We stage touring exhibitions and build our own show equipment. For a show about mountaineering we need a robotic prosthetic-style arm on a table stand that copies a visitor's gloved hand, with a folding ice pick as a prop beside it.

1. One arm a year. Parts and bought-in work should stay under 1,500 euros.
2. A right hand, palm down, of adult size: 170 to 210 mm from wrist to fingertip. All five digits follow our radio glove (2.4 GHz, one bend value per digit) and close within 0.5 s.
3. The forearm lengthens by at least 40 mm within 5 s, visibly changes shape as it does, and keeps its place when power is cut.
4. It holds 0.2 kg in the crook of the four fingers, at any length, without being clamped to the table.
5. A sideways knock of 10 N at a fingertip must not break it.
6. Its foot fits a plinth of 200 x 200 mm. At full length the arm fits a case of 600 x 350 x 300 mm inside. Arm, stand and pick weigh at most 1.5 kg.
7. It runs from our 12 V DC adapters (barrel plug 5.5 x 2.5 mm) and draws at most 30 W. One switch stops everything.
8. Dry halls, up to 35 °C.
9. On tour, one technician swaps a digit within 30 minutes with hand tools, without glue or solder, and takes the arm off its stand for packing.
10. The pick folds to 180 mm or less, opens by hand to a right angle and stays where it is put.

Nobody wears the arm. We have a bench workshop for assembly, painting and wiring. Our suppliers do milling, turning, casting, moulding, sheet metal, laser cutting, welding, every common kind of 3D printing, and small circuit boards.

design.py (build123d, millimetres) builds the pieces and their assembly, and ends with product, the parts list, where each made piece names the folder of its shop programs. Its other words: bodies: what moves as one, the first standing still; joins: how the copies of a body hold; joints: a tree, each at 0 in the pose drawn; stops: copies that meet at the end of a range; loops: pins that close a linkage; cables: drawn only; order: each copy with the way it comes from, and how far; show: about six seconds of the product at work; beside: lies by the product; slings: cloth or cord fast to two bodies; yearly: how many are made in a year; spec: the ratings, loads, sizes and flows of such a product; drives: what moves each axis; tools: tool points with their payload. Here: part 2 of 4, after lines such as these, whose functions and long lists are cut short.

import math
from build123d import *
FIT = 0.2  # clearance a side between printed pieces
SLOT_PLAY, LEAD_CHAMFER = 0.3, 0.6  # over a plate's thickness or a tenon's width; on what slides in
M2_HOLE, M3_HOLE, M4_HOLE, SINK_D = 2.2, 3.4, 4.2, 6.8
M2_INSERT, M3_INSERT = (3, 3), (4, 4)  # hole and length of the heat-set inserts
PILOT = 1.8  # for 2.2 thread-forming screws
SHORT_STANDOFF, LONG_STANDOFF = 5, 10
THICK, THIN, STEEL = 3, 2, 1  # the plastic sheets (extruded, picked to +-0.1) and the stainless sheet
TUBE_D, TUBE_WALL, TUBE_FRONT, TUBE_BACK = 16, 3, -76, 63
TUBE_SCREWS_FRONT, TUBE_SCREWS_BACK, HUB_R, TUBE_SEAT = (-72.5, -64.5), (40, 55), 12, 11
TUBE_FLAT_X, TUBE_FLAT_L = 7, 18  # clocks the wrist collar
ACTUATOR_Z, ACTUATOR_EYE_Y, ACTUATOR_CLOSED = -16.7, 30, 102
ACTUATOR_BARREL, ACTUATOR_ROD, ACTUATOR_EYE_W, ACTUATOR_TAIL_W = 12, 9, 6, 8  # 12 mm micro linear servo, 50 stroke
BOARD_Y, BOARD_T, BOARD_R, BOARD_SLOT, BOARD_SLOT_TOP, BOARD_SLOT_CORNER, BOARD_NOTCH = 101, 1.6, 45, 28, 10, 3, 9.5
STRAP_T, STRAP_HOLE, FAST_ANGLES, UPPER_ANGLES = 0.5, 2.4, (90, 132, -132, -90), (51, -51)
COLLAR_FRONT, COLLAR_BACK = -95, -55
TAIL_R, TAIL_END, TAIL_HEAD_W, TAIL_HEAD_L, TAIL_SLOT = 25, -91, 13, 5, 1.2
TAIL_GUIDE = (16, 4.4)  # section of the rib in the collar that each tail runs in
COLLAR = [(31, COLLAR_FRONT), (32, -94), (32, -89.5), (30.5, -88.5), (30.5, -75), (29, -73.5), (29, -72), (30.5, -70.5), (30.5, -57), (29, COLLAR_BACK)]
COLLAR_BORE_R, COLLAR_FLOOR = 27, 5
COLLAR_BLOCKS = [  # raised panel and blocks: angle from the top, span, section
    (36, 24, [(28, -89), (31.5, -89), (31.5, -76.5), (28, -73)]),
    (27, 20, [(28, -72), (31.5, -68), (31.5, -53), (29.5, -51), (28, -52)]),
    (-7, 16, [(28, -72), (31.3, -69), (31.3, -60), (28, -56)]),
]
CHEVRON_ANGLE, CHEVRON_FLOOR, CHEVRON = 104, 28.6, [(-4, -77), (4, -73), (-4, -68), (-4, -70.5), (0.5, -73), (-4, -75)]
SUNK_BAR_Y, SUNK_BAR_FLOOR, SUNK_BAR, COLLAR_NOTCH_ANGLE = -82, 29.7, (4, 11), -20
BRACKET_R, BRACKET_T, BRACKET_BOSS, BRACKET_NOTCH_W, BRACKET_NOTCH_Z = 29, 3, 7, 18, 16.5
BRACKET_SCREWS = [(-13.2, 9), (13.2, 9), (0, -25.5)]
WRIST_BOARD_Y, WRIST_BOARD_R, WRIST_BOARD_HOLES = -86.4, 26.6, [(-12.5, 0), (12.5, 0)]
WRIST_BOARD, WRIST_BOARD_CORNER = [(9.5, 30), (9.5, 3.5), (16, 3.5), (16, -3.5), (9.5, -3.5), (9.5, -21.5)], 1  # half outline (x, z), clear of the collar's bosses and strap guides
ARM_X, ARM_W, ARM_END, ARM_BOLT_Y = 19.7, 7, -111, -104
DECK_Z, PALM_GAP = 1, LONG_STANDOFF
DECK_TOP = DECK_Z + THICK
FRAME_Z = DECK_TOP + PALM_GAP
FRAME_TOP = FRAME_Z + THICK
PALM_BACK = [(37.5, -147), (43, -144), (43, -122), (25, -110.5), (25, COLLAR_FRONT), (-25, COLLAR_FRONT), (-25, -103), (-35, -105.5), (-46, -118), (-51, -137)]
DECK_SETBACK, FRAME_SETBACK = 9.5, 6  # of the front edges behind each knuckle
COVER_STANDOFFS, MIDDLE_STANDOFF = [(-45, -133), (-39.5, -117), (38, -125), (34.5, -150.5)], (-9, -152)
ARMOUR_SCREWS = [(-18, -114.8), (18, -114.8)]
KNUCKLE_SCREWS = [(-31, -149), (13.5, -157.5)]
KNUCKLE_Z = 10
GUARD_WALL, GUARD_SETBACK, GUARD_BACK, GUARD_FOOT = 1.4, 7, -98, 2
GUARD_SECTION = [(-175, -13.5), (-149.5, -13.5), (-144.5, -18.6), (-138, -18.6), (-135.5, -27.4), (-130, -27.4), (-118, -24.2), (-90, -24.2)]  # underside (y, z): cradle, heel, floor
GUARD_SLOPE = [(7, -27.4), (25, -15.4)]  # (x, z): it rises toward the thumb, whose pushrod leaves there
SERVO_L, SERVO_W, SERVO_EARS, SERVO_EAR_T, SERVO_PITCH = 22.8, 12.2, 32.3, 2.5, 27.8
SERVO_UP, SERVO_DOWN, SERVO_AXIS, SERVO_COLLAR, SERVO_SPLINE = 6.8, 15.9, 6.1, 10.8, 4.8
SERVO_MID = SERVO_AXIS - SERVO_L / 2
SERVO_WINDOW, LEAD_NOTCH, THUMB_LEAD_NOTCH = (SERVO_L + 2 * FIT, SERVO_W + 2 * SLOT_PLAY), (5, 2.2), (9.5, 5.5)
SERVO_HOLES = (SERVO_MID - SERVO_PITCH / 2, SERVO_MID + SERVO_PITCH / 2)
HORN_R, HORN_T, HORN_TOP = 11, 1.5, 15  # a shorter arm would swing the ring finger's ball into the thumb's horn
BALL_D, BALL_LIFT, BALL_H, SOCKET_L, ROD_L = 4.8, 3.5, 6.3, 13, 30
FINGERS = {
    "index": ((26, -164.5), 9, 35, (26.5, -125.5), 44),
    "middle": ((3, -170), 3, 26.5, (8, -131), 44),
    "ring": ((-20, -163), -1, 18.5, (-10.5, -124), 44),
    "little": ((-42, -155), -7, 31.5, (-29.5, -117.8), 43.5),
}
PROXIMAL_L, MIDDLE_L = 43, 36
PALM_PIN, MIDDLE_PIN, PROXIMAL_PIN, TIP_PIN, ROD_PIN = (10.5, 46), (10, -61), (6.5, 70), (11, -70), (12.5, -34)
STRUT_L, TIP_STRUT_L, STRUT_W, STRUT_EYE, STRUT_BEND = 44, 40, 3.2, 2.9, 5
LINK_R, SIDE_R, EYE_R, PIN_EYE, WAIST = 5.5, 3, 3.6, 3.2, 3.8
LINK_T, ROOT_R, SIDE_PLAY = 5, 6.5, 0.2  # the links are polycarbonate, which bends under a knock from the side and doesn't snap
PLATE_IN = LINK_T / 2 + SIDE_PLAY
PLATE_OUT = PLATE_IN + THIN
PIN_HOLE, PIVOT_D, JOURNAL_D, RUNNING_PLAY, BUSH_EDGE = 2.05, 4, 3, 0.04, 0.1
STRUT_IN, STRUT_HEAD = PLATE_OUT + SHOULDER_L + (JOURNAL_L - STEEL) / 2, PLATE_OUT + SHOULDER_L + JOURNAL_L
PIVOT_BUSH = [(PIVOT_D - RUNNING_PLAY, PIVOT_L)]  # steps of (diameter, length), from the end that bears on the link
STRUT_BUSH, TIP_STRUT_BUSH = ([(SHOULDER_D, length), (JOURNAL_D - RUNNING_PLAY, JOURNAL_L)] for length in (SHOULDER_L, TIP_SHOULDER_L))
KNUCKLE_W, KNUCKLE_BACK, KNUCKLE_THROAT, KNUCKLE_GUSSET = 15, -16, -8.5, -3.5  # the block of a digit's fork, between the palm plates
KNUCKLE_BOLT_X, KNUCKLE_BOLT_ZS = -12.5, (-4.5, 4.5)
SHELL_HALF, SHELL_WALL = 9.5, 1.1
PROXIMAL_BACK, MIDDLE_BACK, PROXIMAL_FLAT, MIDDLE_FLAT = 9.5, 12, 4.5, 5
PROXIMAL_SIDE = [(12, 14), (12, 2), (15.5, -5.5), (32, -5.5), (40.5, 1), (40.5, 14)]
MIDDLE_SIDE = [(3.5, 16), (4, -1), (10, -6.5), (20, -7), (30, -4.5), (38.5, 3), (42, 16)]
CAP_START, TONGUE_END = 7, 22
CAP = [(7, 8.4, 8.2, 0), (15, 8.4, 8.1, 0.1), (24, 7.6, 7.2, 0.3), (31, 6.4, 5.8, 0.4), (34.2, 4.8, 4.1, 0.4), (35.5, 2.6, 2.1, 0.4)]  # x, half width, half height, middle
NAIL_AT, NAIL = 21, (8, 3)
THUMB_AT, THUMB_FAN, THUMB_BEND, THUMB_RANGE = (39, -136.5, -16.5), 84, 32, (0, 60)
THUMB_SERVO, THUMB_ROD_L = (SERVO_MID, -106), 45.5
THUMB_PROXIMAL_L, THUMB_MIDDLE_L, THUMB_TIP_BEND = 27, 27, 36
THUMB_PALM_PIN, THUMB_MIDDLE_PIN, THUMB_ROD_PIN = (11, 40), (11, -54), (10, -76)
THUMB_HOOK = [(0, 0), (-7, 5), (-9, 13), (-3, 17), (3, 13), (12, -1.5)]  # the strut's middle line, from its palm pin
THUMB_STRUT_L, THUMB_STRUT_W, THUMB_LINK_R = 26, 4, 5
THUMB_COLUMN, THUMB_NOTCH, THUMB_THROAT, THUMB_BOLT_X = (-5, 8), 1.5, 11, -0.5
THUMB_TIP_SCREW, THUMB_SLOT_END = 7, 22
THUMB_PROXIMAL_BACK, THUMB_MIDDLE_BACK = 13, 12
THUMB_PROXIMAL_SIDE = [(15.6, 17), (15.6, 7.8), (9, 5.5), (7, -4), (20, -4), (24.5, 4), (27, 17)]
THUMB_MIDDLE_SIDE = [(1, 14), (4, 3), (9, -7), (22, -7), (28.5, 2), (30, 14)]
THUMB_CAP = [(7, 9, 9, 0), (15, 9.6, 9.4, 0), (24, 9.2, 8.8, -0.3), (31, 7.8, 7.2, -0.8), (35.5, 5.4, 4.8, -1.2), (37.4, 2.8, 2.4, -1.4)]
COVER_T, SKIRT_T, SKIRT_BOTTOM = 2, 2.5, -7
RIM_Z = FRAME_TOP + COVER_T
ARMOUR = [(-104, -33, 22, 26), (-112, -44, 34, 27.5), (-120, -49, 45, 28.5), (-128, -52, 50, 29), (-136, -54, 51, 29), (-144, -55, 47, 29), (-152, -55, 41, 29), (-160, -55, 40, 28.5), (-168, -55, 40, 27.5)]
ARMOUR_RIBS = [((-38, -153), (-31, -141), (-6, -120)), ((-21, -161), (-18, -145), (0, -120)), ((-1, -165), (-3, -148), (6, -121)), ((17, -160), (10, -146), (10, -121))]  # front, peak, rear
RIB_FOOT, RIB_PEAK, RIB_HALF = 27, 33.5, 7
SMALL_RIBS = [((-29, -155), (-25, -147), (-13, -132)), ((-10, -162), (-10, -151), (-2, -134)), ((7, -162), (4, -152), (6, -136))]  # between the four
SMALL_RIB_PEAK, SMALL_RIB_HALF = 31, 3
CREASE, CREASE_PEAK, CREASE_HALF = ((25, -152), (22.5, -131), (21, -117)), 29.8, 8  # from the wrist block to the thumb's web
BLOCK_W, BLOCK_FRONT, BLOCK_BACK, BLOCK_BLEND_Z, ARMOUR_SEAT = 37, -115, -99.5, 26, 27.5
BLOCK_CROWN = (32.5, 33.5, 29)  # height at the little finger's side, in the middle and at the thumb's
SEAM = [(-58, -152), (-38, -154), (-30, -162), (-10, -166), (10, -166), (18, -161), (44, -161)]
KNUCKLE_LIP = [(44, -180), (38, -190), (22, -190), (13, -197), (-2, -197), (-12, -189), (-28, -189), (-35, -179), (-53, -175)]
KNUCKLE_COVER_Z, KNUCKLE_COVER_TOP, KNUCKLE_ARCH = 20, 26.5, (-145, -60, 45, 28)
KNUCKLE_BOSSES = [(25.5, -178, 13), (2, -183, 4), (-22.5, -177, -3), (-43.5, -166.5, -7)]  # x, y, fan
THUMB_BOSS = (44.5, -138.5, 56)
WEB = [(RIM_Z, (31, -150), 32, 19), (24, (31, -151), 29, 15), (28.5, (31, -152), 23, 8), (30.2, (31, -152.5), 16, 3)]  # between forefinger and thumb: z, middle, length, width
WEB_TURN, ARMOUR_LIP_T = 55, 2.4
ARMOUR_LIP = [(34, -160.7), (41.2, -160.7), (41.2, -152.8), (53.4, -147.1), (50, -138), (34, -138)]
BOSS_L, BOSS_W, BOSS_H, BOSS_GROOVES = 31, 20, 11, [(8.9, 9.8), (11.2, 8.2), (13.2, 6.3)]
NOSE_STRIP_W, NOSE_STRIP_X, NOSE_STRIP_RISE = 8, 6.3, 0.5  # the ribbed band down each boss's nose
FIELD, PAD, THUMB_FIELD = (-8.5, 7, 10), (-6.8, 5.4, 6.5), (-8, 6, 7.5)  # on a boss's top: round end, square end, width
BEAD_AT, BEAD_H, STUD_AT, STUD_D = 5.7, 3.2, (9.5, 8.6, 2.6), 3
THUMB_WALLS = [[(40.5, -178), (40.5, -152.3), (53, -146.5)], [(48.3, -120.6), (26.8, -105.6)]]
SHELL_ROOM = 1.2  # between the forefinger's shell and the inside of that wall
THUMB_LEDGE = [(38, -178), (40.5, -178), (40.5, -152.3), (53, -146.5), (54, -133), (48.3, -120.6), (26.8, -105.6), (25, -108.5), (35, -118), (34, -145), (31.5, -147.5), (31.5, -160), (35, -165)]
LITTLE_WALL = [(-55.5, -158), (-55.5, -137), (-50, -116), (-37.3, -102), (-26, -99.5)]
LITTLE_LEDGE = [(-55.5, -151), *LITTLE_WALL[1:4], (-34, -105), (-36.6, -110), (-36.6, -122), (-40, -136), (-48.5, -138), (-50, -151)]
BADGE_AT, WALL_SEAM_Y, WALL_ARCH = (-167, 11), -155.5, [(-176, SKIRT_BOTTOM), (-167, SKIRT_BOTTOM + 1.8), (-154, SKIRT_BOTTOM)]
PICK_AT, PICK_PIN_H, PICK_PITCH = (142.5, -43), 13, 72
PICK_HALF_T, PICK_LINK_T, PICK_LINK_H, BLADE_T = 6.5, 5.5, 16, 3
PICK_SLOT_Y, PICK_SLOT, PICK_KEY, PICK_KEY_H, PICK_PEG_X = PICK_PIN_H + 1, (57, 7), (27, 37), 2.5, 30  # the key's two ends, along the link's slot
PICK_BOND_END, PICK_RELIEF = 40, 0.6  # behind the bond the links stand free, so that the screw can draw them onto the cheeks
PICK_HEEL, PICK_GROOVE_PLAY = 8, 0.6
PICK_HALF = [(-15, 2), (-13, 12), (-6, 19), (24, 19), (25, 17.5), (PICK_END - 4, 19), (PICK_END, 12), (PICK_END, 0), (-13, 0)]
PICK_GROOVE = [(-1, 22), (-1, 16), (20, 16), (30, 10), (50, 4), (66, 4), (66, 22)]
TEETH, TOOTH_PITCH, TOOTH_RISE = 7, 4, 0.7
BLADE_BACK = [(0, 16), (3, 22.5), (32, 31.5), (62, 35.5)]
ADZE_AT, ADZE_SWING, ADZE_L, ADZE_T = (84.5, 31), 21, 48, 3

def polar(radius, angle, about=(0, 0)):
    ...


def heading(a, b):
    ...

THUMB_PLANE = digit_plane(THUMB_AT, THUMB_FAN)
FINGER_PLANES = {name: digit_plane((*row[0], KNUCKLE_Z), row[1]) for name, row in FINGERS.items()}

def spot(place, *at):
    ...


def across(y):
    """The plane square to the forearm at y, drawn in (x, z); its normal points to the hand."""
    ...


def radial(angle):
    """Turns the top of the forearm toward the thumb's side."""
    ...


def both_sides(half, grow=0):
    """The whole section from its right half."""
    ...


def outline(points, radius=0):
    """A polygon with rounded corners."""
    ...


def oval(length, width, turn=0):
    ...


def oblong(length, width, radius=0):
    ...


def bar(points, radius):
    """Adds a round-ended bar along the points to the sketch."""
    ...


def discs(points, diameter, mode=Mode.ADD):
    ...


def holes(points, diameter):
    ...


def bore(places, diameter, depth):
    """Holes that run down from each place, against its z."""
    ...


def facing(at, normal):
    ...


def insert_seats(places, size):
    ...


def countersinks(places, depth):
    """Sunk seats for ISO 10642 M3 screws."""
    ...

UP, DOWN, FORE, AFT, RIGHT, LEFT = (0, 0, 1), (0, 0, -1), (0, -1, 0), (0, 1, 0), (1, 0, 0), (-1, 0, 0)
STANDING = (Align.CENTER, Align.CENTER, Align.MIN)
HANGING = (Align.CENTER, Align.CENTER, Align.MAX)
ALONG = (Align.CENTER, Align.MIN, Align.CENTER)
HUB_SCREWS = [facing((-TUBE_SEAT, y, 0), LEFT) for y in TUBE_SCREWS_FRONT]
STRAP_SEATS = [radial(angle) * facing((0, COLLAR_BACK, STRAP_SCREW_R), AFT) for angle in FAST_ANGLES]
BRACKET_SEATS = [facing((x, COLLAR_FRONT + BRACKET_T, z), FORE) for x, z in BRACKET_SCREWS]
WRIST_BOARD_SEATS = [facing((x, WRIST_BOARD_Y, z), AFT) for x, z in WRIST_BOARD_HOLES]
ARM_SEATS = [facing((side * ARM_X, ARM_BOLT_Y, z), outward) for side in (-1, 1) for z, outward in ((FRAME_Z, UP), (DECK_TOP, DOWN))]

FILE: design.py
def make_wrist_collar():
    floor = COLLAR_BACK - COLLAR_FLOOR
    with BuildPart() as collar:
        revolve(outline([(0, COLLAR_FRONT), *COLLAR, (0, COLLAR_BACK)]), Axis.Y)
        for angle, span, section in COLLAR_BLOCKS:
            revolve(radial(angle - span / 2 - 90) * outline(section), Axis.Y, span)
        for side in (-1, 1):  # chevron and bar sunk in each side
            extrude(Plane(radial(side * CHEVRON_ANGLE) * Pos(0, 0, CHEVRON_FLOOR)) * outline(CHEVRON), 4, mode=Mode.SUBTRACT)
            extrude(Plane(radial(side * 90) * Pos(0, SUNK_BAR_Y, SUNK_BAR_FLOOR)) * oblong(*SUNK_BAR), 3, mode=Mode.SUBTRACT)
        with BuildSketch(radial(COLLAR_NOTCH_ANGLE) * across(COLLAR_BACK).location):  # V notch along the rear band
            add(outline([(-2, 32.5), (0, 29.3), (2, 32.5)]))
        extrude(amount=16, mode=Mode.SUBTRACT)
        mouth = facing((0, COLLAR_FRONT, 0), FORE)
        bore([mouth], 2 * COLLAR_BORE_R, floor - COLLAR_FRONT)
        with BuildSketch(across(floor)):  # bosses for the bracket
            discs(BRACKET_SCREWS, BRACKET_BOSS)
        extrude(amount=floor - COLLAR_FRONT)
        with Locations(*[radial(angle) * Pos(0, COLLAR_FRONT, TAIL_R) for angle in UPPER_ANGLES]):  # a rib for each upper strap's tail, slotted from end to end
            Box(TAIL_GUIDE[0], floor - COLLAR_FRONT, TAIL_GUIDE[1], align=ALONG)
            Box(TAIL_HEAD_W + 2 * SLOT_PLAY, COLLAR_BACK - COLLAR_FRONT, TAIL_SLOT, align=ALONG, mode=Mode.SUBTRACT)
        bore([mouth], 2 * (BRACKET_R + FIT), BRACKET_T)
        with Locations(facing((0, floor, 0), FORE)):  # hub for the tube
            Cylinder(HUB_R, floor - TUBE_FRONT + 2, align=STANDING)
        back = facing((0, COLLAR_BACK, 0), AFT)
        bore([back], TUBE_D + FIT, COLLAR_BACK - TUBE_FRONT)
        key_end = TUBE_FRONT + TUBE_FLAT_L - 1
        key = [(TUBE_FLAT_X + FIT / 2, TUBE_FRONT), (TUBE_FLAT_X + FIT / 2, key_end - 1), (TUBE_D / 2 + FIT, key_end), (TUBE_D / 2 + FIT, TUBE_FRONT)]
        extrude(outline(key), 4, both=True)  # meets the tube's flat
        bore([back], TUBE_D - 2 * TUBE_WALL, COLLAR_BACK - COLLAR_FRONT)
        with Locations(back):
            Cone(TUBE_D / 2, TUBE_D / 2 + 0.8, 0.8, align=HANGING, mode=Mode.SUBTRACT)
        countersinks(HUB_SCREWS, 6)
        with BuildSketch(Plane.YZ.offset(-TUBE_SEAT - 1)):  # slot for the driver, in the far side
            bar([(y, 0) for y in TUBE_SCREWS_FRONT], 3.6)
        extrude(amount=-25, mode=Mode.SUBTRACT)
        insert_seats(STRAP_SEATS, M2_INSERT)
        insert_seats(BRACKET_SEATS, M3_INSERT)
    return collar.part


def make_wrist_bracket():
    """A disc in the collar's mouth, with two arms between the palm plates."""
    with BuildPart() as bracket:
        with BuildSketch(across(COLLAR_FRONT)):
            Circle(BRACKET_R)
            holes(BRACKET_SCREWS, M3_HOLE)
        extrude(amount=-BRACKET_T)
        chamfer(bracket.faces().sort_by(Axis.Y)[-1].outer_wire().edges(), 0.5)
        with Locations(*WRIST_BOARD_SEATS):
            Cylinder(3, WRIST_BOARD_Y - COLLAR_FRONT, align=HANGING)
        with Locations((0, COLLAR_FRONT, BRACKET_NOTCH_Z)):  # notch for the digits' plugs
            Box(BRACKET_NOTCH_W, 4 * BRACKET_T, BRACKET_R, align=STANDING, mode=Mode.SUBTRACT)
        with Locations(*[(side * ARM_X, (COLLAR_FRONT + ARM_END) / 2, DECK_TOP) for side in (-1, 1)]):
            Box(ARM_W, COLLAR_FRONT - ARM_END, PALM_GAP, align=STANDING)
        chamfer(bracket.edges().group_by(Axis.Y)[0], 0.8)
        insert_seats(ARM_SEATS, M3_INSERT)
        insert_seats(WRIST_BOARD_SEATS, M2_INSERT)
    return bracket.part


def make_wrist_board():
    """The digits plug into its front and the harness into its back. Drawn in (x, z), its top toward the hand."""
    with BuildPart() as board:
        with BuildSketch() as shape:
            add(both_sides(WRIST_BOARD))
            Circle(WRIST_BOARD_R, mode=Mode.INTERSECT)
            fillet(shape.vertices().filter_by(lambda corner: abs(corner.X) > 1), WRIST_BOARD_CORNER)
            holes(WRIST_BOARD_HOLES, M2_HOLE)
        extrude(amount=BOARD_T)
    return board.part


# ---------------------------------------------------------------- palm
def plan(place, x, z):
    """A point of a digit's plane, seen from above."""
    return tuple(spot(place, x, 0, z))[:2]


KNUCKLE_BOLTS = {name: [plan(plane, KNUCKLE_BOLT_X, z) for z in KNUCKLE_BOLT_ZS] for name, plane in FINGER_PLANES.items()}
THUMB_BOLTS = [plan(THUMB_PLANE, THUMB_BOLT_X, z) for z in KNUCKLE_BOLT_ZS]


def palm_sketch(setback):
    """What the two palm plates share: outline, servo windows and bolt holes."""
    front = [plan(FINGER_PLANES[name], -setback, z) for name in reversed(FINGERS) for z in (8, -8)]
    with BuildSketch() as plate:
        add(outline([*PALM_BACK, *front[:-1], plan(FINGER_PLANES["index"], -setback, -13)], 1))
        for name, (_, _, _, (x, y), _) in FINGERS.items():
            with Locations((x, y + SERVO_MID)):
                Rectangle(*SERVO_WINDOW, rotation=90, mode=Mode.SUBTRACT)
            holes(KNUCKLE_BOLTS[name], M2_HOLE)
        with Locations((0, THUMB_SERVO[1])):
            Rectangle(*SERVO_WINDOW, mode=Mode.SUBTRACT)
        holes([*COVER_STANDOFFS, MIDDLE_STANDOFF], M2_HOLE)
        holes([(side * ARM_X, ARM_BOLT_Y) for side in (-1, 1)], 3.2)
    return plate.sketch


def make_palm_deck():
    """The lower palm plate, which carries the servos."""
    gate = SERVO_WINDOW[0] / 2
    with BuildPart() as deck:
        with BuildSketch():
            add(palm_sketch(DECK_SETBACK))
            holes([(x, y + along) for _, _, _, (x, y), _ in FINGERS.values() for along in SERVO_HOLES], M2_HOLE)
            # The thumb's servo slides in from the wrist, ears below the plate and lead above it
            add(both_sides([(gate + 1, COLLAR_FRONT), (gate, COLLAR_FRONT - 1), (gate, THUMB_SERVO[1])]), mode=Mode.SUBTRACT)
            holes([(side * SERVO_PITCH / 2, THUMB_SERVO[1]) for side in (-1, 1)], M2_HOLE)
            holes(KNUCKLE_SCREWS, 4.6)  # way for a driver to the knuckle cover's screws
            with Locations(Location(plan(THUMB_PLANE, THUMB_NOTCH, 0), THUMB_FAN - 90)):  # notch for the neck of the thumb's fork
                Rectangle(10, 2 * PLATE_OUT + SLOT_PLAY, align=(Align.MIN, Align.CENTER), mode=Mode.SUBTRACT)
        extrude(amount=THICK)
    return deck.part


def make_palm_frame():
    """The upper palm plate, which carries the covers."""
    with BuildPart() as frame:
        with BuildSketch():
            add(palm_sketch(FRAME_SETBACK))
            holes([*ARMOUR_SCREWS, *THUMB_BOLTS], M2_HOLE)
            holes(KNUCKLE_SCREWS, 2.4)
            with Locations(*[(x, y + SERVO_MID + SERVO_WINDOW[0] / 2) for _, _, _, (x, y), _ in FINGERS.values()]):  # the leads pass behind the cases
                Rectangle(*LEAD_NOTCH, align=(Align.CENTER, Align.MIN), mode=Mode.SUBTRACT)
            with Locations((-SERVO_WINDOW[0] / 2, THUMB_SERVO[1])):
                Rectangle(*THUMB_LEAD_NOTCH, mode=Mode.SUBTRACT)
        extrude(amount=THICK)
    return frame.part


def guard_form(inset):
    """The palm guard as a solid that runs on past its open sides."""
    with BuildPart() as form:
        with BuildSketch(Plane.XY.offset(DECK_Z)):
            add(outline([(LITTLE_WALL[0][0], -180), *LITTLE_WALL[1:4], (LITTLE_WALL[4][0], GUARD_BACK), (50, GUARD_BACK), (50, -180)], 6))
            if inset:
                offset(amount=-inset)
        extrude(amount=-40)
        with BuildSketch(Plane.YZ):
            add(outline([*GUARD_SECTION, (GUARD_SECTION[-1][0], 10), (GUARD_SECTION[0][0], 10)], 2.5))
            if inset:
                offset(amount=-inset)
        extrude(amount=60, both=True, mode=Mode.INTERSECT)
    return form.part


GUARD_SEATS = [facing((*at, DECK_Z - GUARD_FOOT), DOWN) for at in ((-ARM_X, ARM_BOLT_Y), (ARM_X, ARM_BOLT_Y), MIDDLE_STANDOFF)]


def make_palm_guard():
    """Keeps what is grasped off the horns and pushrods; the fingers shut it against the heel."""
    front = [plan(FINGER_PLANES[name], -GUARD_SETBACK, z) for name in reversed(FINGERS) for z in (10, -10)]
    (low_x, low_z), (side, high_z) = GUARD_SLOPE
    inner, outer = SERVO_EARS / 2 + SLOT_PLAY, ARM_X + 3.3
    with BuildPart() as guard:
        add(guard_form(0))
        add(guard_form(GUARD_WALL), mode=Mode.SUBTRACT)
        split(bisect_by=Plane.XY.offset(SKIRT_BOTTOM - FIT), keep=Keep.BOTTOM)
        with BuildPart():  # three posts
            with BuildSketch(Plane.XY.offset(DECK_Z)):
                for way_out in (-1, 1):
                    add(outline([(way_out * x, y) for x, y in ((inner, GUARD_BACK), (side, GUARD_BACK), (side, ARM_BOLT_Y - 5), (inner, ARM_BOLT_Y - 5))]))
                discs([MIDDLE_STANDOFF], 7)
            extrude(amount=-40)
            add(guard_form(0), mode=Mode.INTERSECT)
        with BuildSketch(Plane.XY.offset(DECK_Z - GUARD_FOOT)):  # wells for the screws
            with Locations(*[(way_out * (inner + outer) / 2, ARM_BOLT_Y) for way_out in (-1, 1)]):
                Rectangle(outer - inner, 6.6)
            discs([MIDDLE_STANDOFF], 5)
        extrude(amount=-40, mode=Mode.SUBTRACT)
        for seat, size in zip(GUARD_SEATS, (M3_HOLE, M3_HOLE, 2.4)):
            bore([seat], size, GUARD_FOOT)
        extrude(outline([(-60, front[0][1]), *front, (60, front[-1][1]), (60, -200), (-60, -200)]), 40, both=True, mode=Mode.SUBTRACT)
        extrude(Plane.XZ * outline([(low_x, -40), (low_x, low_z), (side, high_z), (side, 5), (60, 5), (60, -40)]), 200, mode=Mode.SUBTRACT)
    return guard.part


# ---------------------------------------------------------------- finger skeleton
def fork_block(half, top):
    """The block between the palm plates, from the corners (x, half width) of its plan, with a lead-in round its back."""
    with BuildPart() as block:
        extrude(across(top) * outline([*half, *((x, -z) for x, z in reversed(half))]), PALM_GAP)
        chamfer(block.faces().sort_by(Axis.X)[0].edges(), LEAD_CHAMFER)
    return block.part


def make_knuckle_fork():
    """Slides in between the palm plates until its shoulder meets the frame; two bolts hold it, so that a finger comes off whole."""
    low, high = DECK_TOP - KNUCKLE_Z, FRAME_Z - KNUCKLE_Z
    pin = polar(*PALM_PIN)
    with BuildPart() as fork:
        with BuildSketch():  # cheeks
            add(outline([(KNUCKLE_THROAT, low), (0, low), polar(PIN_EYE, -30, pin), polar(PIN_EYE, 105, pin), (-FRAME_SETBACK, high + THICK), (-FRAME_SETBACK, high), (KNUCKLE_THROAT, high)]))
            discs([pin], 2 * PIN_EYE)
            Circle(-low)
        extrude(amount=PLATE_OUT, both=True)
        add(fork_block([(KNUCKLE_BACK, KNUCKLE_W / 2), (KNUCKLE_THROAT, KNUCKLE_W / 2), (KNUCKLE_GUSSET, PLATE_OUT)], high))
        with Locations((KNUCKLE_THROAT, 0, 0)):
            Box(40, 40, 2 * PLATE_IN, align=(Align.MIN, Align.CENTER, Align.CENTER), mode=Mode.SUBTRACT)
        bore([Pos(*at, PLATE_OUT) for at in ((0, 0), pin)], PIN_HOLE, 2 * PLATE_OUT)
        bore([facing((KNUCKLE_BOLT_X, high, z), AFT) for z in KNUCKLE_BOLT_ZS], 2.4, PALM_GAP)
    return fork.part


def make_proximal_link():
    """As deep as its shell allows, and largest round its root, against knocks from the side; its round end closes the gap between the shells."""
    joint, lug = (PROXIMAL_L, 0), polar(*ROD_PIN)
    pin, crown = polar(*PROXIMAL_PIN, joint), PROXIMAL_PIN[0] + SIDE_R
    with BuildPart() as link:
        with BuildSketch():
            with BuildLine():
                Polyline(polar(crown, PROXIMAL_PIN[1], joint), pin, (pin[0], LINK_R), (0, LINK_R), (0, -ROOT_R), polar(PIN_EYE, -115, lug), polar(PIN_EYE, -70, lug),
                         (PROXIMAL_L - 11, -WAIST), (PROXIMAL_L, -WAIST), polar(LINK_R, -70, joint), polar(crown, -10, joint))
                CenterArc(joint, crown, -10, PROXIMAL_PIN[1] + 10)
            make_face()
            Circle(ROOT_R)
            discs([joint], 2 * LINK_R)
            discs([pin], 2 * SIDE_R)
            discs([lug], 2 * PIN_EYE)
            holes([(0, 0), joint], PIVOT_D)
            holes([pin], M2_INSERT[0])
            holes([lug], M2_HOLE)
        extrude(amount=LINK_T)
    return link.part


def make_middle_link():
    """A web runs from its crank to the tip joint."""
    joint, pin = (MIDDLE_L, 0), polar(*MIDDLE_PIN)
    with BuildPart() as link:
        with BuildSketch():
            bar([(0, 0), joint], EYE_R)
            bar([(0, 0), pin, joint], PIN_EYE)
            add(outline([(0, 0), pin, joint]))
            holes([(0, 0), joint, pin], PIN_HOLE)
        extrude(amount=THIN)
    return link.part


def make_tip_link():
    pin = polar(*TIP_PIN)
    with BuildPart() as link:
        with BuildSketch():
            bar([(0, 0), (TONGUE_END - SIDE_R, 0)], SIDE_R)
            bar([(0, 0), pin], SIDE_R)
            Circle(LINK_R)
            holes([(0, 0)], PIVOT_D)
            holes([pin], M2_INSERT[0])
        extrude(amount=LINK_T)
    return link.part


def strut(line, width=STRUT_W):
    with BuildPart() as link:
        with BuildSketch():
            with BuildLine() as middle:
                FilletPolyline(*line, radius=STRUT_BEND)
            make_face(middle.wire().offset_2d(width / 2).edges())
            discs([line[0], line[-1]], 2 * STRUT_EYE)
            holes([line[0], line[-1]], JOURNAL_D)
        extrude(amount=STEEL)
    return link.part


def make_finger_strut():
    """Cranked, to pass under the back of the proximal shell."""
    return strut([(0, 0), (6, -1.8), (STRUT_L, 0)])


def make_tip_strut():
    """Couples the tip to the proximal link, cranked round the middle joint's nut."""
    return strut([(0, 0), (6, 3.8), (TIP_STRUT_L, 0)])


def make_thumb_strut():
    return strut([*THUMB_HOOK, (THUMB_STRUT_L, 0)], THUMB_STRUT_W)


def pin_bush(steps):
    with BuildPart() as bush:
        start = 0
        for diameter, length in steps:
            with Locations((0, 0, start)):
                Cylinder(diameter / 2, length, align=STANDING)
            start += length
        chamfer(bush.edges().group_by(Axis.Z)[-1], BUSH_EDGE)
        Hole(PIN_HOLE / 2)
    return bush.part


def make_pivot_bush():
    """Holds two side plates apart, so that the link between them runs free under a tight nut."""
    return pin_bush(PIVOT_BUSH)


def make_strut_bush():
    """The strut turns between its shoulder and the screw's head."""
    return pin_bush(STRUT_BUSH)


def make_tip_strut_bush():
    """Its long shoulder carries the tip strut clear of the middle link."""
    return pin_bush(TIP_STRUT_BUSH)


def make_thumb_fork():
    """Its slot slides onto the deck's edge, and two screws through the frame hold its block."""
    deck, frame = DECK_TOP - THUMB_AT[2], FRAME_Z - THUMB_AT[2]
    (inner, outer), pin = THUMB_COLUMN, polar(*THUMB_PALM_PIN)
    jaw = deck - THICK - SLOT_PLAY
    with BuildPart() as fork:
        with BuildSketch():  # cheeks and neck
            add(outline([(-THUMB_LINK_R, 0), pin, (outer + 1, THUMB_THROAT), (outer, deck), (THUMB_NOTCH, deck), (THUMB_NOTCH, jaw), (inner + 1, jaw), (inner, jaw - 1)]))
            bar([(0, 0), pin], EYE_R)
            Circle(THUMB_LINK_R)
        extrude(amount=PLATE_OUT, both=True)
        add(fork_block([(inner, KNUCKLE_W / 2), (THUMB_NOTCH + 1, KNUCKLE_W / 2), (outer - 3, PLATE_OUT), (outer, PLATE_OUT)], frame))
        with Locations((0, THUMB_THROAT, 0)):
            Box(40, 40, 2 * PLATE_IN, align=(Align.CENTER, Align.MAX, Align.CENTER), mode=Mode.SUBTRACT)
        bore([Pos(*at, PLATE_OUT) for at in ((0, 0), pin)], PIN_HOLE, 2 * PLATE_OUT)
        insert_seats([facing((THUMB_BOLT_X, frame, z), AFT) for z in KNUCKLE_BOLT_ZS], M2_INSERT)
    return fork.part


def make_thumb_proximal_link():
    joint, lug = (THUMB_PROXIMAL_L, 0), polar(*THUMB_ROD_PIN)
    with BuildPart() as link:
        with BuildSketch():
            add(outline([(0, -WAIST), (THUMB_PROXIMAL_L, -WAIST), (THUMB_PROXIMAL_L, THUMB_LINK_R), (0, THUMB_LINK_R)]))
            Circle(ROOT_R)
            discs([joint], 2 * THUMB_LINK_R)
            bar([(0, 0), lug], EYE_R)
            bar([lug, (11, 0)], SIDE_R)
            add(outline([(0, 0), lug, (11, 0)]))
            holes([(0, 0), joint], PIVOT_D)
            holes([lug], M2_HOLE)
        extrude(amount=LINK_T)
    return link.part

def make_thumb_middle_link():
    bend, pin = (THUMB_MIDDLE_L, 0), polar(*THUMB_MIDDLE_PIN)
    with BuildPart() as link:
        with BuildSketch():
            bar([(0, 0), bend], EYE_R)
            bar([(0, 0), pin, (14, 0)], SIDE_R)
            add(outline([(0, 0), pin, (14, 0)]))
            holes([(0, 0), pin], PIN_HOLE)
            holes([bend, (THUMB_MIDDLE_L - THUMB_TIP_SCREW, 0)], M2_HOLE)
        extrude(amount=THIN)
    return link.part


def make_thumb_tip_link():
    """Bolted fast between the middle links."""
    tail = polar(THUMB_TIP_SCREW, 180 + THUMB_TIP_BEND)
    with BuildPart() as link:
        with BuildSketch():
            bar([(0, 0), (TONGUE_END - SIDE_R, 0)], SIDE_R)
            bar([tail, (0, 0)], EYE_R)
            holes([(0, 0), tail], M2_HOLE)
        extrude(amount=2 * PLATE_IN)
    return link.part


# ---------------------------------------------------------------- finger shells
def shell_section(back, flat, inset=0, bottom=-15):
    corner = inset * math.tan(math.radians(22.5))
    half = [(flat - corner, back - inset), (SHELL_HALF - inset, back - SHELL_HALF + flat - corner), (SHELL_HALF - inset, bottom)]
    return Plane((0, 0, 0), x_dir=DOWN, z_dir=RIGHT) * both_sides(half)


def shell_blank(side, back, flat):
    """An open channel with a chamfered back, trimmed to its side outline."""
    with BuildPart() as blank:
        extrude(shell_section(back, flat), 50)
        extrude(outline(side, 3), SHELL_HALF + 1, both=True, mode=Mode.INTERSECT)
        extrude(shell_section(back, flat, SHELL_WALL), 50, mode=Mode.SUBTRACT)
    return blank.part


def saddle(start, end, back, edge):
    """A rib under a shell's back, slotted for the centre link."""
    with Locations((start, 0, 0)):
        Box(end - start, back - 0.8, 2 * PLATE_IN + 2.6, align=(Align.MIN, Align.MIN, Align.CENTER))
        Box(end - start, edge + 0.05, LINK_T + SLOT_PLAY, align=(Align.MIN, Align.MIN, Align.CENTER), mode=Mode.SUBTRACT)


def keel(start, end, back, edge):
    """A rib under a shell's back that rests on the two side plates, with a tongue between them."""
    with Locations((start, 0, 0)):
        Box(end - start, back - 0.8, 2 * PLATE_IN - SLOT_PLAY, align=(Align.MIN, Align.MIN, Align.CENTER))
    with Locations((start, edge + 0.05, 0)):
        Box(end - start, back - edge - 0.8, 2 * PLATE_IN + 2, align=(Align.MIN, Align.MIN, Align.CENTER))


def back_plane(back):
    """On a shell's back: x along it, y across."""
    return Plane((0, back, 0), x_dir=RIGHT, z_dir=AFT)


def ridge(back, start, end, width, height):
    """A round-topped bar along a shell's back."""
    with BuildPart() as rib:
        with BuildSketch(back_plane(back)):
            with Locations(((start + end) / 2, 0)):
                SlotOverall(end - start, width)
        extrude(amount=height)
        fillet(rib.edges().group_by(Axis.Y)[-1], height - 0.2)
    return rib.part


def make_proximal_shell():
    with BuildPart() as shell:
        add(shell_blank(PROXIMAL_SIDE, PROXIMAL_BACK, PROXIMAL_FLAT))
        saddle(22, 33, PROXIMAL_BACK, LINK_R)
        add(ridge(PROXIMAL_BACK, 15, 34, 4.5, 1.1))
    return shell.part


def make_middle_shell():
    slope = (SHELL_HALF - MIDDLE_FLAT) / 2
    with BuildPart() as shell:
        add(shell_blank(MIDDLE_SIDE, MIDDLE_BACK, MIDDLE_FLAT))
        keel(12, 27, MIDDLE_BACK, EYE_R)
        add(ridge(MIDDLE_BACK, 12, 35, 3.6, 1))
        for side in (-1, 1):  # a slot in each slope of its back
            with BuildSketch(Plane((0, MIDDLE_BACK - slope, side * (MIDDLE_FLAT + slope)), x_dir=RIGHT, z_dir=(0, 1, side))):
                with Locations((26, 0)):
                    RectangleRounded(23, 2.2, 0.6)
            extrude(amount=-SHELL_WALL - 0.5, mode=Mode.SUBTRACT)
    return shell.part


def make_thumb_proximal_shell():
    with BuildPart() as shell:
        add(shell_blank(THUMB_PROXIMAL_SIDE, THUMB_PROXIMAL_BACK, 6))
        saddle(16, THUMB_SLOT_END - 1, THUMB_PROXIMAL_BACK, THUMB_LINK_R)
        extrude(shell_section(THUMB_PROXIMAL_BACK, 6, 0.5, 6).moved(Pos(THUMB_SLOT_END, 0, 0)), 2.5, dir=RIGHT)  # web beyond the slot
        with BuildSketch(back_plane(THUMB_PROXIMAL_BACK)):  # slot for the hooked strut
            with Locations((THUMB_SLOT_END / 2, -STRUT_IN - STEEL / 2)):
                Rectangle(THUMB_SLOT_END, 2.2)
        extrude(amount=-SHELL_WALL - 1, mode=Mode.SUBTRACT)
        add(ridge(THUMB_PROXIMAL_BACK, 20, 25, 2.6, 0.9))
    return shell.part


def make_thumb_middle_shell():
    with BuildPart() as shell:
        add(shell_blank(THUMB_MIDDLE_SIDE, THUMB_MIDDLE_BACK, 4.5))
        keel(7, 15, THUMB_MIDDLE_BACK, EYE_R)
        add(ridge(THUMB_MIDDLE_BACK, 4, 9, 2.6, 0.9))
    return shell.part


def cap(rows, tongue_t):
    with BuildPart() as tip:
        for x, wide, high, middle in rows:
            with BuildSketch(Plane.YZ.offset(x)):
                with Locations((middle, 0)):
                    RectangleRounded(2 * high, 2 * wide, 0.85 * high)
        loft()
        with Locations((CAP_START, 0, 0)):  # socket for the tip link's tongue
            Box(TONGUE_END - CAP_START + 0.1, 2 * SIDE_R + SLOT_PLAY, tongue_t + SLOT_PLAY, align=(Align.MIN, Align.CENTER, Align.CENTER), mode=Mode.SUBTRACT)
        with BuildSketch(Plane.YZ.offset(CAP_START)):  # the mouth is a thin rim
            RectangleRounded(2 * rows[0][2] - 2.4, 2 * rows[0][1] - 2.4, 0.85 * rows[0][2] - 1.2)
        extrude(amount=2.5, mode=Mode.SUBTRACT)
    return tip.part


def make_finger_cap():
    with BuildPart() as tip:
        add(cap(CAP, LINK_T))
        with BuildSketch(back_plane(7.2)):  # oval dimple in its back
            with Locations((NAIL_AT, 0)):
                SlotOverall(*NAIL)
        extrude(amount=2, mode=Mode.SUBTRACT)
    return tip.part


def make_thumb_cap():
    return cap(THUMB_CAP, 2 * PLATE_IN)


# ---------------------------------------------------------------- armour
def arch(y, left, right, crown, wall=0):
    """A section of the back of the hand, full at the shoulders."""
    half, foot = (right - left) / 2 - 1.4 * wall, RIM_Z - wall / 2
    shape = [(-1, 0), (-0.95, 0.42), (-0.8, 0.74), (-0.45, 0.95), (0, 1), (0.45, 0.95), (0.8, 0.74), (0.95, 0.42), (1, 0)]
    points = [((left + right) / 2 + half * u, foot + (crown - wall - foot) * v) for u, v in shape]
    with BuildSketch(across(y)) as section:
        with BuildLine():
            Spline(*points)
            Line(points[-1], points[0])
        make_face()
    return section.sketch


def arched_field(round_end, square_end, width):
    with BuildSketch() as field:
        discs([(round_end + width / 2, 0)], width)
        with Locations((square_end, 0)):
            Rectangle(square_end - round_end - width / 2, width, align=(Align.MAX, Align.CENTER))
    return field.sketch


def nose_strip(form):
    """A band that stands proud of the front of that form."""
    with BuildPart() as strip:
        add(form.moved(Pos(NOSE_STRIP_RISE, 0, 0)))
        with Locations((NOSE_STRIP_X, 0, 0)):
            Box(BOSS_L, NOSE_STRIP_W, 3 * BOSS_H, align=(Align.MIN, Align.CENTER, Align.CENTER), mode=Mode.INTERSECT)
    return strip.part


def knuckle_boss(x, y, fan, z, field=FIELD, pad=PAD):
    """An oval boss whose nose slopes toward its digit, with a sunk field, a pad in it, and a cross-grooved band down the nose."""
    top = Plane(Pos(-3.2, 0, BOSS_H + 0.4) * Rot(0, 7, 0))
    with BuildPart() as boss:
        form = loft([oval(BOSS_L, BOSS_W), Plane(Pos(-0.4, 0, BOSS_H * 0.35)) * oval(BOSS_L - 1, BOSS_W - 0.4), Plane(Pos(-1.9, 0, BOSS_H * 0.75)) * oval(BOSS_L - 5, BOSS_W - 2.4),
                     top * oval(BOSS_L - 10, BOSS_W - 6)])
        add(nose_strip(form))
        with BuildSketch(top):
            add(arched_field(*field))
            if pad:
                add(arched_field(*pad), mode=Mode.SUBTRACT)
        extrude(amount=1, both=True, mode=Mode.SUBTRACT)
        with BuildSketch(Plane.XZ):
            discs(BOSS_GROOVES, 1.6)
        extrude(amount=NOSE_STRIP_W / 2 - 0.8, both=True, mode=Mode.SUBTRACT)
    return Location((x, y, z), fan - 90) * boss.part


def knuckle_bead(x, y, fan):
    """Round a boss's nose; the band runs on over it, and a stud stands at each side."""
    with BuildPart() as bead:
        extrude(Pos(BEAD_AT, 0) * oval(BOSS_L - 9.5, BOSS_W + 1.2), BEAD_H)
        fillet(bead.edges().group_by(Axis.Z)[-1], 2)
        add(nose_strip(bead.part))
        with Locations(*[(STUD_AT[0], side * STUD_AT[1], STUD_AT[2]) for side in (-1, 1)]):
            Sphere(STUD_D / 2)
    return Location((x, y, KNUCKLE_COVER_Z), fan - 90) * bead.part


def faceted_rib(front, peak, rear, height, half):
    flanks = [polar(half, heading(rear, front) + turn, peak) for turn in (90, -90)]
    with BuildPart() as rib:
        loft([Plane.XY.offset(RIB_FOOT) * outline([front, flanks[0], rear, flanks[1]]), Vertex(*peak, height)], ruled=True)
    return rib.part


def block_section(wall=0):
    half = BLOCK_W / 2 - wall
    crown = [(x, z - wall) for x, z in zip((-half, 0, half), BLOCK_CROWN)]
    with BuildSketch(across(BLOCK_BACK)) as section:
        with BuildLine():
            ThreePointArc(*crown)
            Polyline(crown[-1], (half, RIM_Z - wall), (-half, RIM_Z - wall), crown[0])
        make_face()
    return section.sketch


def make_back_armour():
    with BuildPart() as armour:
        loft([arch(*row) for row in ARMOUR])
        for ribs, height, half in ((ARMOUR_RIBS, RIB_PEAK, RIB_HALF), (SMALL_RIBS, SMALL_RIB_PEAK, SMALL_RIB_HALF), ([CREASE], CREASE_PEAK, CREASE_HALF)):  # they fan from the wrist
            for rib in ribs:
                add(faceted_rib(*rib, height, half))
        add(knuckle_boss(*THUMB_BOSS, RIM_Z, THUMB_FIELD, None))
        loft([Pos(*middle, z) * oval(length, width, WEB_TURN) for z, middle, length, width in WEB])
        with BuildPart() as lip:  # rolled edge over the thumb's side cover
            extrude(Plane.XY.offset(RIM_Z) * outline(ARMOUR_LIP, 1.6), ARMOUR_LIP_T)
            fillet(lip.edges().group_by(Axis.Z)[-1], 1.4)
        with BuildPart() as block:  # arched block over the wrist
            extrude(block_section(), BLOCK_BACK - BLOCK_FRONT)
            fillet(block.edges().filter_by(Axis.Z).group_by(Axis.Y)[0], 6.5)
            fillet(block.faces().sort_by(Axis.Z)[-1].edges().sort_by(Axis.Y)[:-1], 3.5)
        with BuildSketch(Plane.XY.offset(BLOCK_BLEND_Z)):  # blend round its foot
            with Locations((0, BLOCK_FRONT + 3)):
                RectangleRounded(BLOCK_W + 4, 15, 7)
        extrude(amount=3.5, taper=48)
        loft([arch(y - COVER_T * (k == 0) - (k == len(ARMOUR) - 1), *rest, wall=COVER_T) for k, (y, *rest) in enumerate(ARMOUR)], mode=Mode.SUBTRACT)
        extrude(block_section(SKIRT_T), BLOCK_BACK - BLOCK_FRONT - 4, mode=Mode.SUBTRACT)
        seats = [Pos(x, y, ARMOUR_SEAT) for x, y in ARMOUR_SCREWS]
        with Locations(*seats):
            Cylinder(2.8, ARMOUR_SEAT - FRAME_TOP - SHORT_STANDOFF, align=HANGING)
        bore([seat * Pos(0, 0, 10) for seat in seats], 4.6, 10)
        bore(seats, 2.4, 10)
        bore([Pos(side * ARM_X, ARM_BOLT_Y, RIM_Z + 1) for side in (-1, 1)], 6.5, 1)  # over the bracket's screws
        for x, y, fan in KNUCKLE_BOSSES:
            extrude(Pos(x, y) * oval(BOSS_L + 2 * FIT, BOSS_W + 2 * FIT, fan - 90), 50, mode=Mode.SUBTRACT)
        extrude(outline([*[(x, y + FIT) for x, y in SEAM], (SEAM[-1][0], -200), (SEAM[0][0], -200)]), 50, mode=Mode.SUBTRACT)
    return armour.part


def make_knuckle_cover():
    rim = [(LITTLE_WALL[0][0], SEAM[0][1] - 0.3), *SEAM[1:-1], (THUMB_WALLS[0][0][0] + 1, SEAM[-1][1]), *KNUCKLE_LIP]
    with BuildPart() as cover:
        extrude(Plane.XY.offset(KNUCKLE_COVER_Z) * outline(rim, 4), KNUCKLE_COVER_TOP - KNUCKLE_COVER_Z)
        fillet(cover.edges().group_by(Axis.Z)[-1], 3)
        extrude(arch(*KNUCKLE_ARCH), 60, mode=Mode.INTERSECT)  # it falls away at both sides, as the armour does
        for x, y, fan in KNUCKLE_BOSSES:
            add(knuckle_boss(x, y, fan, KNUCKLE_COVER_Z + 1))
            add(knuckle_bead(x, y, fan))
        for x, y, fan in KNUCKLE_BOSSES:  # hollow over each knuckle
            with BuildSketch(Plane.XY.offset(KNUCKLE_COVER_Z)):
                with Locations((x, y)):
                    SlotOverall(BOSS_L - 7, BOSS_W - 5, rotation=fan - 90)
            extrude(amount=5, mode=Mode.SUBTRACT)
        with BuildSketch(Plane.XY.offset(KNUCKLE_COVER_Z)):  # pockets over the struts' pins
            for name, (_, fan, *_) in FINGERS.items():
                with Locations(plan(FINGER_PLANES[name], polar(*PALM_PIN)[0], 0)):
                    Rectangle(14, 9, rotation=fan)
        extrude(amount=1.4, mode=Mode.SUBTRACT)
        with BuildSketch(Plane.XY.offset(FRAME_TOP)):  # feet on the palm frame
            for x, y in KNUCKLE_SCREWS:
                bar([(x, y), (x - 1, y - 12)], 2.8)
        extrude(amount=8.2)
        bore([facing((x, y, FRAME_TOP), DOWN) for x, y in KNUCKLE_SCREWS], PILOT, 7.2)
    return cover.part


def side_cover(walls, ledge, inward, screws):
    """Walls that hang from a ledge on the palm frame."""
    with BuildPart() as cover:
        for line in walls:
            with BuildSketch(Plane.XY.offset(SKIRT_BOTTOM)):
                with BuildLine():
                    FilletPolyline(*line, radius=6) if len(line) > 2 else Line(*line)
                    offset(amount=SKIRT_T, side=inward)
                make_face()
            extrude(amount=RIM_Z - SKIRT_BOTTOM, dir=UP)
        extrude(Plane.XY.offset(FRAME_TOP) * outline(ledge), COVER_T)
        bore([Pos(x, y, RIM_Z) for x, y in screws], 2.4, COVER_T)
    return cover.part


def make_thumb_side_cover():
    with BuildPart() as cover:
        add(side_cover(THUMB_WALLS, THUMB_LEDGE, Side.LEFT, COVER_STANDOFFS[2:]))
        bore([Pos(x, y, RIM_Z) for x, y in THUMB_BOLTS], 4.8, COVER_T)  # round the heads of the thumb's screws
        with Locations(THUMB_PLANE * Pos(THUMB_COLUMN[1], FRAME_Z - THUMB_AT[2], STRUT_HEAD + 0.5)):  # the wall's end stands clear of the hooked strut
            Box(15, 30, 5, align=(Align.MIN, Align.MAX, Align.MAX), mode=Mode.SUBTRACT)
        with Locations(FINGER_PLANES["index"] * Pos(0, FRAME_TOP - KNUCKLE_Z, 0)):  # under the ledge the wall's inside follows the forefinger's fan
            Box(PROXIMAL_L, FRAME_TOP - SKIRT_BOTTOM, 2 * (SHELL_HALF + SHELL_ROOM), align=(Align.MIN, Align.MAX, Align.CENTER), mode=Mode.SUBTRACT)
        wall = Plane.YZ.offset(THUMB_WALLS[0][0][0])
        with BuildSketch(wall):  # D-shaped pad
            with Locations(BADGE_AT):
                Circle(5.5)
                Rectangle(8.5, 11, align=(Align.MIN, Align.CENTER))
        extrude(amount=0.5)
        with BuildSketch(wall):  # ring and button on it
            with Locations(BADGE_AT):
                Circle(4.8)
                Circle(3.4, mode=Mode.SUBTRACT)
                Circle(2.2)
        extrude(amount=1.2)
        with BuildSketch(wall):  # the lower edge is arched
            with BuildLine():
                ThreePointArc(*WALL_ARCH)
                Line(WALL_ARCH[-1], WALL_ARCH[0])
            make_face()
        extrude(amount=4, both=True, mode=Mode.SUBTRACT)
        with Locations((THUMB_WALLS[0][0][0], WALL_SEAM_Y, RIM_Z)):  # seam
            Box(1, 0.6, RIM_Z - SKIRT_BOTTOM, align=HANGING, mode=Mode.SUBTRACT)
    return cover.part


def make_little_side_cover():
    """Closes the palm's far side."""
    x, y = LITTLE_WALL[0]
    with BuildPart() as cover:
        add(side_cover([LITTLE_WALL], LITTLE_LEDGE, Side.RIGHT, COVER_STANDOFFS[:2]))
        with Locations((x + SKIRT_T, y, SKIRT_BOTTOM)):  # relief for the screw of the little finger's ball link
            Box(2, 10, DECK_TOP - SKIRT_BOTTOM, align=(Align.CENTER, Align.MIN, Align.MIN), mode=Mode.SUBTRACT)
    return cover.part


# ---------------------------------------------------------------- pick
PICK_PINS = [(0, PICK_PIN_H), (PICK_PITCH, PICK_PIN_H)]


def make_pick_half():
    """The right half of the holder: a foot, a groove for the blade, and a short key that fits the width of the link's slot."""
    with BuildPart() as half:
        with BuildSketch():
            with BuildLine():
                ThreePointArc(*PICK_HALF[:3])
                Polyline(*PICK_HALF[2:], PICK_HALF[0])
            make_face()
            with Locations((48, PICK_SLOT_Y)):
                SlotOverall(22, 6, mode=Mode.SUBTRACT)
            holes(PICK_PINS[:1], 3.1)
        extrude(amount=PICK_HALF_T)
        chamfer([edge for face in half.faces().filter_by(Axis.Z) for edge in face.outer_wire().edges()], 0.5)
        with Locations((4, 0, 0)):
            Box(19, 3.5, PICK_HALF_T + PICK_LINK_T + 1, align=(Align.CENTER, Align.MIN, Align.MIN))
        with Locations((PICK_BOND_END, 0, PICK_HALF_T)):
            Box(PICK_PITCH, 50, 2 * PICK_RELIEF, align=(Align.MIN, Align.CENTER, Align.CENTER), mode=Mode.SUBTRACT)
        with Locations((PICK_KEY[0], PICK_SLOT_Y, PICK_HALF_T)):
            Box(PICK_KEY[1] - PICK_KEY[0], PICK_SLOT[1] - FIT, PICK_KEY_H, align=(Align.MIN, Align.CENTER, Align.MIN))
        chamfer(half.faces().filter_by(Axis.Z).filter_by_position(Axis.Z, PICK_HALF_T + 1, PICK_HALF_T + PICK_KEY_H).edges(), 0.4)
        with Locations((PICK_PEG_X, PICK_SLOT_Y, PICK_HALF_T)):
            Cylinder(1.5, PICK_LINK_T + 1, align=STANDING)
        extrude(outline(PICK_GROOVE), BLADE_T / 2 + PICK_GROOVE_PLAY, mode=Mode.SUBTRACT)
    return half.part


def make_pick_left_half():
    with BuildPart() as half:
        add(make_pick_half().mirror(Plane.XY))
    return half.part


def make_pick_link():
    with BuildPart() as link:
        with BuildSketch():
            with Locations((PICK_PITCH / 2 - 0.5, PICK_SLOT_Y)):
                RectangleRounded(PICK_PITCH + 16, PICK_LINK_H, 6.5)
                SlotOverall(*PICK_SLOT, mode=Mode.SUBTRACT)
            holes(PICK_PINS[:1], 3.1)
            holes(PICK_PINS[1:], M3_HOLE)
        extrude(amount=PICK_LINK_T)
        chamfer([edge for face in link.faces().filter_by(Axis.Z) for edge in face.outer_wire().edges()], 0.6)
        with Locations((PICK_PITCH / 2 - 0.5, PICK_SLOT_Y + PICK_LINK_H / 2, PICK_LINK_T / 2)):  # V groove along its back
            Box(PICK_PITCH - 4, 1.1, 1.1, rotation=(45, 0, 0), mode=Mode.SUBTRACT)
    return link.part


def make_pick_cheek():
    """Its square heel meets the holder when the blade stands upright."""
    with BuildPart() as cheek:
        with BuildSketch():
            with Locations(PICK_PINS[1]):
                Circle(PICK_HEEL)
                Rectangle(PICK_HEEL, PICK_HEEL, align=(Align.MIN, Align.MAX))
            bar([(PICK_PITCH + 1, PICK_PIN_H), (PICK_PITCH + 5, 24)], 6.5)
            holes(PICK_PINS[1:], M3_HOLE)
        extrude(amount=PICK_HALF_T - BLADE_T / 2)
    return cheek.part


def make_pick_blade():
    x, y = ADZE_AT
    teeth = [(along + TOOTH_PITCH * k, high + TOOTH_RISE * k) for k in range(TEETH) for along, high in ((7, 17), (8, 18.8))]
    with BuildPart() as blade:
        with BuildSketch():
            with BuildLine():
                Spline(*BLADE_BACK, (x - 6, y))
                Polyline((x - 6, y), (x + 4, y), (x + 2, 21), PICK_PINS[1], (66, 15))
                Spline((66, 15), (59, 24.5), (47, 27.5), (37, 24), teeth[-1])
                Polyline(*reversed(teeth), (5, BLADE_BACK[0][1]), BLADE_BACK[0])
            make_face()
            discs(PICK_PINS[1:], 2 * PICK_HEEL - 1)
            with Locations((x, y + ADZE_T / 2)):
                Rectangle(3, ADZE_T)  # peg for the adze
            add([outline([(62, 31), (67, 23), (70, 23), (71, 32)], 0.8), outline([(74, 24), (80, 29.5), (74, 31)], 0.8)], mode=Mode.SUBTRACT)
            holes(PICK_PINS[1:], M3_HOLE)
        extrude(amount=BLADE_T)
        for z, inward in ((0, 1), (BLADE_T, -1)):  # the point is bevelled from both sides
            extrude(Plane.XZ * outline([(-1, z), (7, z), (-1, z + inward * 1.2)]), -30, mode=Mode.SUBTRACT)
    return blade.part


def make_pick_adze():
    """A pierced leaf that arches down from the blade's heel."""
    with BuildPart() as adze:
        with BuildSketch(Plane.XZ):
            with BuildLine():
                Line((-6, 0), (4.5, 0))
                Spline((4.5, 0), (25, -11.5), (ADZE_L + 0.5, -27.5), tangents=[(1, -0.45), (1, -0.8)])
                offset(amount=ADZE_T, side=Side.LEFT)
            make_face()
        extrude(amount=10, both=True)
        with BuildSketch():
            with BuildLine():
                ThreePointArc((-1, 4), (23, 8), (ADZE_L, 1.2))
                Line((ADZE_L, 1.2), (ADZE_L, -1.2))
                ThreePointArc((ADZE_L, -1.2), (23, -8), (-1, -4))
                ThreePointArc((-1, -4), (-4.5, 0), (-1, 4))
            make_face()
            holes([(0, 0)], 4.5)
            with Locations((34, 0)):
                Ellipse(10, 3, mode=Mode.SUBTRACT)
        extrude(amount=40, both=True, mode=Mode.INTERSECT)
    return adze.part


# ---------------------------------------------------------------- bought parts
def pan_screw(d, length):
    """ISO 7045, or a thread-forming screw with the same kind of head."""
    head, high = {2: (4, 1.6), 2.2: (4.2, 1.8), 3: (5.6, 2.4)}[d]
    with BuildPart() as screw:
        Cylinder(head / 2, high, align=STANDING)
        fillet(screw.edges().sort_by(Axis.Z)[-1], high / 2)
        Cylinder(d / 2, length, align=HANGING)
        with Locations((0, 0, high)):
            for turn in (0, 90):
                Box(head / 2, head / 8, high / 2, rotation=(0, 0, turn), align=HANGING, mode=Mode.SUBTRACT)
    return screw.part


def cap_screw(d, length):
    """ISO 4762."""
    with BuildPart() as screw:
        Cylinder({3: 5.5, 4: 7}[d] / 2, d, align=STANDING)
        Cylinder(d / 2, length, align=HANGING)
        with BuildSketch(Plane.XY.offset(d)):
            RegularPolygon({3: 2.5, 4: 3}[d] / 2, 6, major_radius=False)
        extrude(amount=-d / 2, mode=Mode.SUBTRACT)
    return screw.part


def countersunk_screw(length):
    """ISO 10642 M3."""
    with BuildPart() as screw:
        Cone(1.5, 3.35, 1.85, align=HANGING)
        Cylinder(1.5, length, align=HANGING)
        with BuildSketch():
            RegularPolygon(1, 6, major_radius=False)
        extrude(amount=-1.3, mode=Mode.SUBTRACT)
    return screw.part


def hexagon(flats, d, height):
    with BuildPart() as body:
        with BuildSketch():
            RegularPolygon(flats / 2, 6, major_radius=False)
            Circle(d / 2, mode=Mode.SUBTRACT)
        extrude(amount=height)
    return body.part


def lock_nut(d):
    """ISO 10511."""
    flats, metal, height = {2: (4, 1.6, 2.2), 3: (5.5, 2.4, 4), 4: (7, 3.2, 5)}[d]
    with BuildPart() as nut:
        add(hexagon(flats, d, metal))
        Cylinder(0.47 * flats, height, align=STANDING)
        Hole(d / 2)
    return nut.part


def sleeve(outside, inside, length, align=STANDING):
    with BuildPart() as body:
        Cylinder(outside / 2, length, align=align)
        if inside:
            Cylinder(inside / 2, length, align=align, mode=Mode.SUBTRACT)
    return body.part


def make_servo_case():
    with BuildPart() as case:
        with Locations((SERVO_MID, 0, -SERVO_DOWN)):
            Box(SERVO_L, SERVO_W, SERVO_UP + SERVO_DOWN, align=STANDING)
        fillet(case.edges().filter_by(Axis.Z), 0.6)
        with BuildSketch():
            with Locations((SERVO_MID, 0)):
                RectangleRounded(SERVO_EARS, SERVO_W, 1)
            holes([(x, 0) for x in SERVO_HOLES], 2.1)
        extrude(amount=SERVO_EAR_T)
        with BuildSketch(Plane.XY.offset(SERVO_UP)):
            Circle(5.8)
            discs([(-6.6, 0)], 5.6)
        extrude(amount=SERVO_COLLAR - SERVO_UP)
        bore([Pos(0, 0, SERVO_COLLAR)], SERVO_SPLINE + 0.1, 4)
    return case.part


def make_servo_output():
    with BuildPart() as output:
        with Locations((0, 0, SERVO_COLLAR - 4)):
            Cylinder(SERVO_SPLINE / 2, 7, align=STANDING)
    return output.part


def make_servo_horn():
    """Along +x, with its centre screw; the arm is cut off behind the ball's hole, which is opened to M2."""
    with BuildPart() as horn:
        with Locations((0, 0, SERVO_COLLAR + 0.5)):
            Cylinder(3.6, HORN_TOP - SERVO_COLLAR - 0.5, align=STANDING)
            Cylinder(SERVO_SPLINE / 2, 2.5, align=STANDING, mode=Mode.SUBTRACT)
        with BuildSketch(Plane.XY.offset(HORN_TOP)):
            bar([(1, 0), (HORN_R, 0)], 2.4)
            holes([(HORN_R, 0)], 2.1)
        extrude(amount=-1.2)
        with BuildSketch(Plane.XY.offset(HORN_TOP)):
            bar([(5, 0), (HORN_R, 0)], 2.4)
            holes([(HORN_R, 0)], 2.1)
        extrude(amount=-HORN_T)
        with Locations((0, 0, HORN_TOP)):
            Cylinder(1.8, 1, align=STANDING)
    return horn.part


def make_link_ball():
    with BuildPart() as ball:
        Cylinder(1.4, BALL_H, align=STANDING)
        Cone(2.2, 1.4, 0.8, align=STANDING)
        with Locations((0, 0, BALL_LIFT)):
            Sphere(BALL_D / 2)
        Cylinder(1.05, BALL_H, align=STANDING, mode=Mode.SUBTRACT)
    return ball.part


def make_link_socket():
    """The ball's centre is the origin, and the shank points along +x."""
    with BuildPart() as socket:
        Cylinder(3.3, 2.2)
        with Locations(facing((SOCKET_L, 0, 0), RIGHT)):
            Cylinder(1.7, SOCKET_L - 5, align=HANGING)
        with Locations(facing((5, 0, 0), RIGHT)):
            Cone(1, 1.7, 2.2, align=HANGING)
        Sphere(BALL_D / 2 + 0.03, mode=Mode.SUBTRACT)
        bore([facing((SOCKET_L, 0, 0), RIGHT)], 2, SOCKET_L - 5.5)
    return socket.part


def make_actuator_body():
    """The origin is the rod's eye when closed; the body runs along +y."""
    with BuildPart() as body:
        with Locations((0, 8, 0)):
            Box(ACTUATOR_BARREL, 62, ACTUATOR_BARREL, align=(Align.CENTER, Align.MIN, Align.CENTER))
        fillet(body.edges().filter_by(Axis.Y), 1.5)
        with BuildSketch(across(66)):  # motor, gears and servo board
            with Locations((0, 1)):
                RectangleRounded(15, 18, 3)
        extrude(amount=-31)
        with BuildSketch(Plane.YZ):
            bar([(95, 0), (ACTUATOR_CLOSED, 0)], 4)
            holes([(ACTUATOR_CLOSED, 0)], M4_HOLE)
        extrude(amount=ACTUATOR_TAIL_W / 2, both=True)
        bore([facing((0, 8, 0), FORE)], ACTUATOR_ROD + 0.1, 61)
    return body.part


def make_actuator_rod():
    with BuildPart() as rod:
        with Locations(facing((0, 6.5, 0), AFT)):
            Cylinder(ACTUATOR_ROD / 2, 62.5, align=STANDING)
        with BuildSketch(Plane.YZ):
            bar([(0, 0), (6, 0)], 3.3)
            holes([(0, 0)], M4_HOLE)
        extrude(amount=ACTUATOR_EYE_W / 2, both=True)
    return rod.part
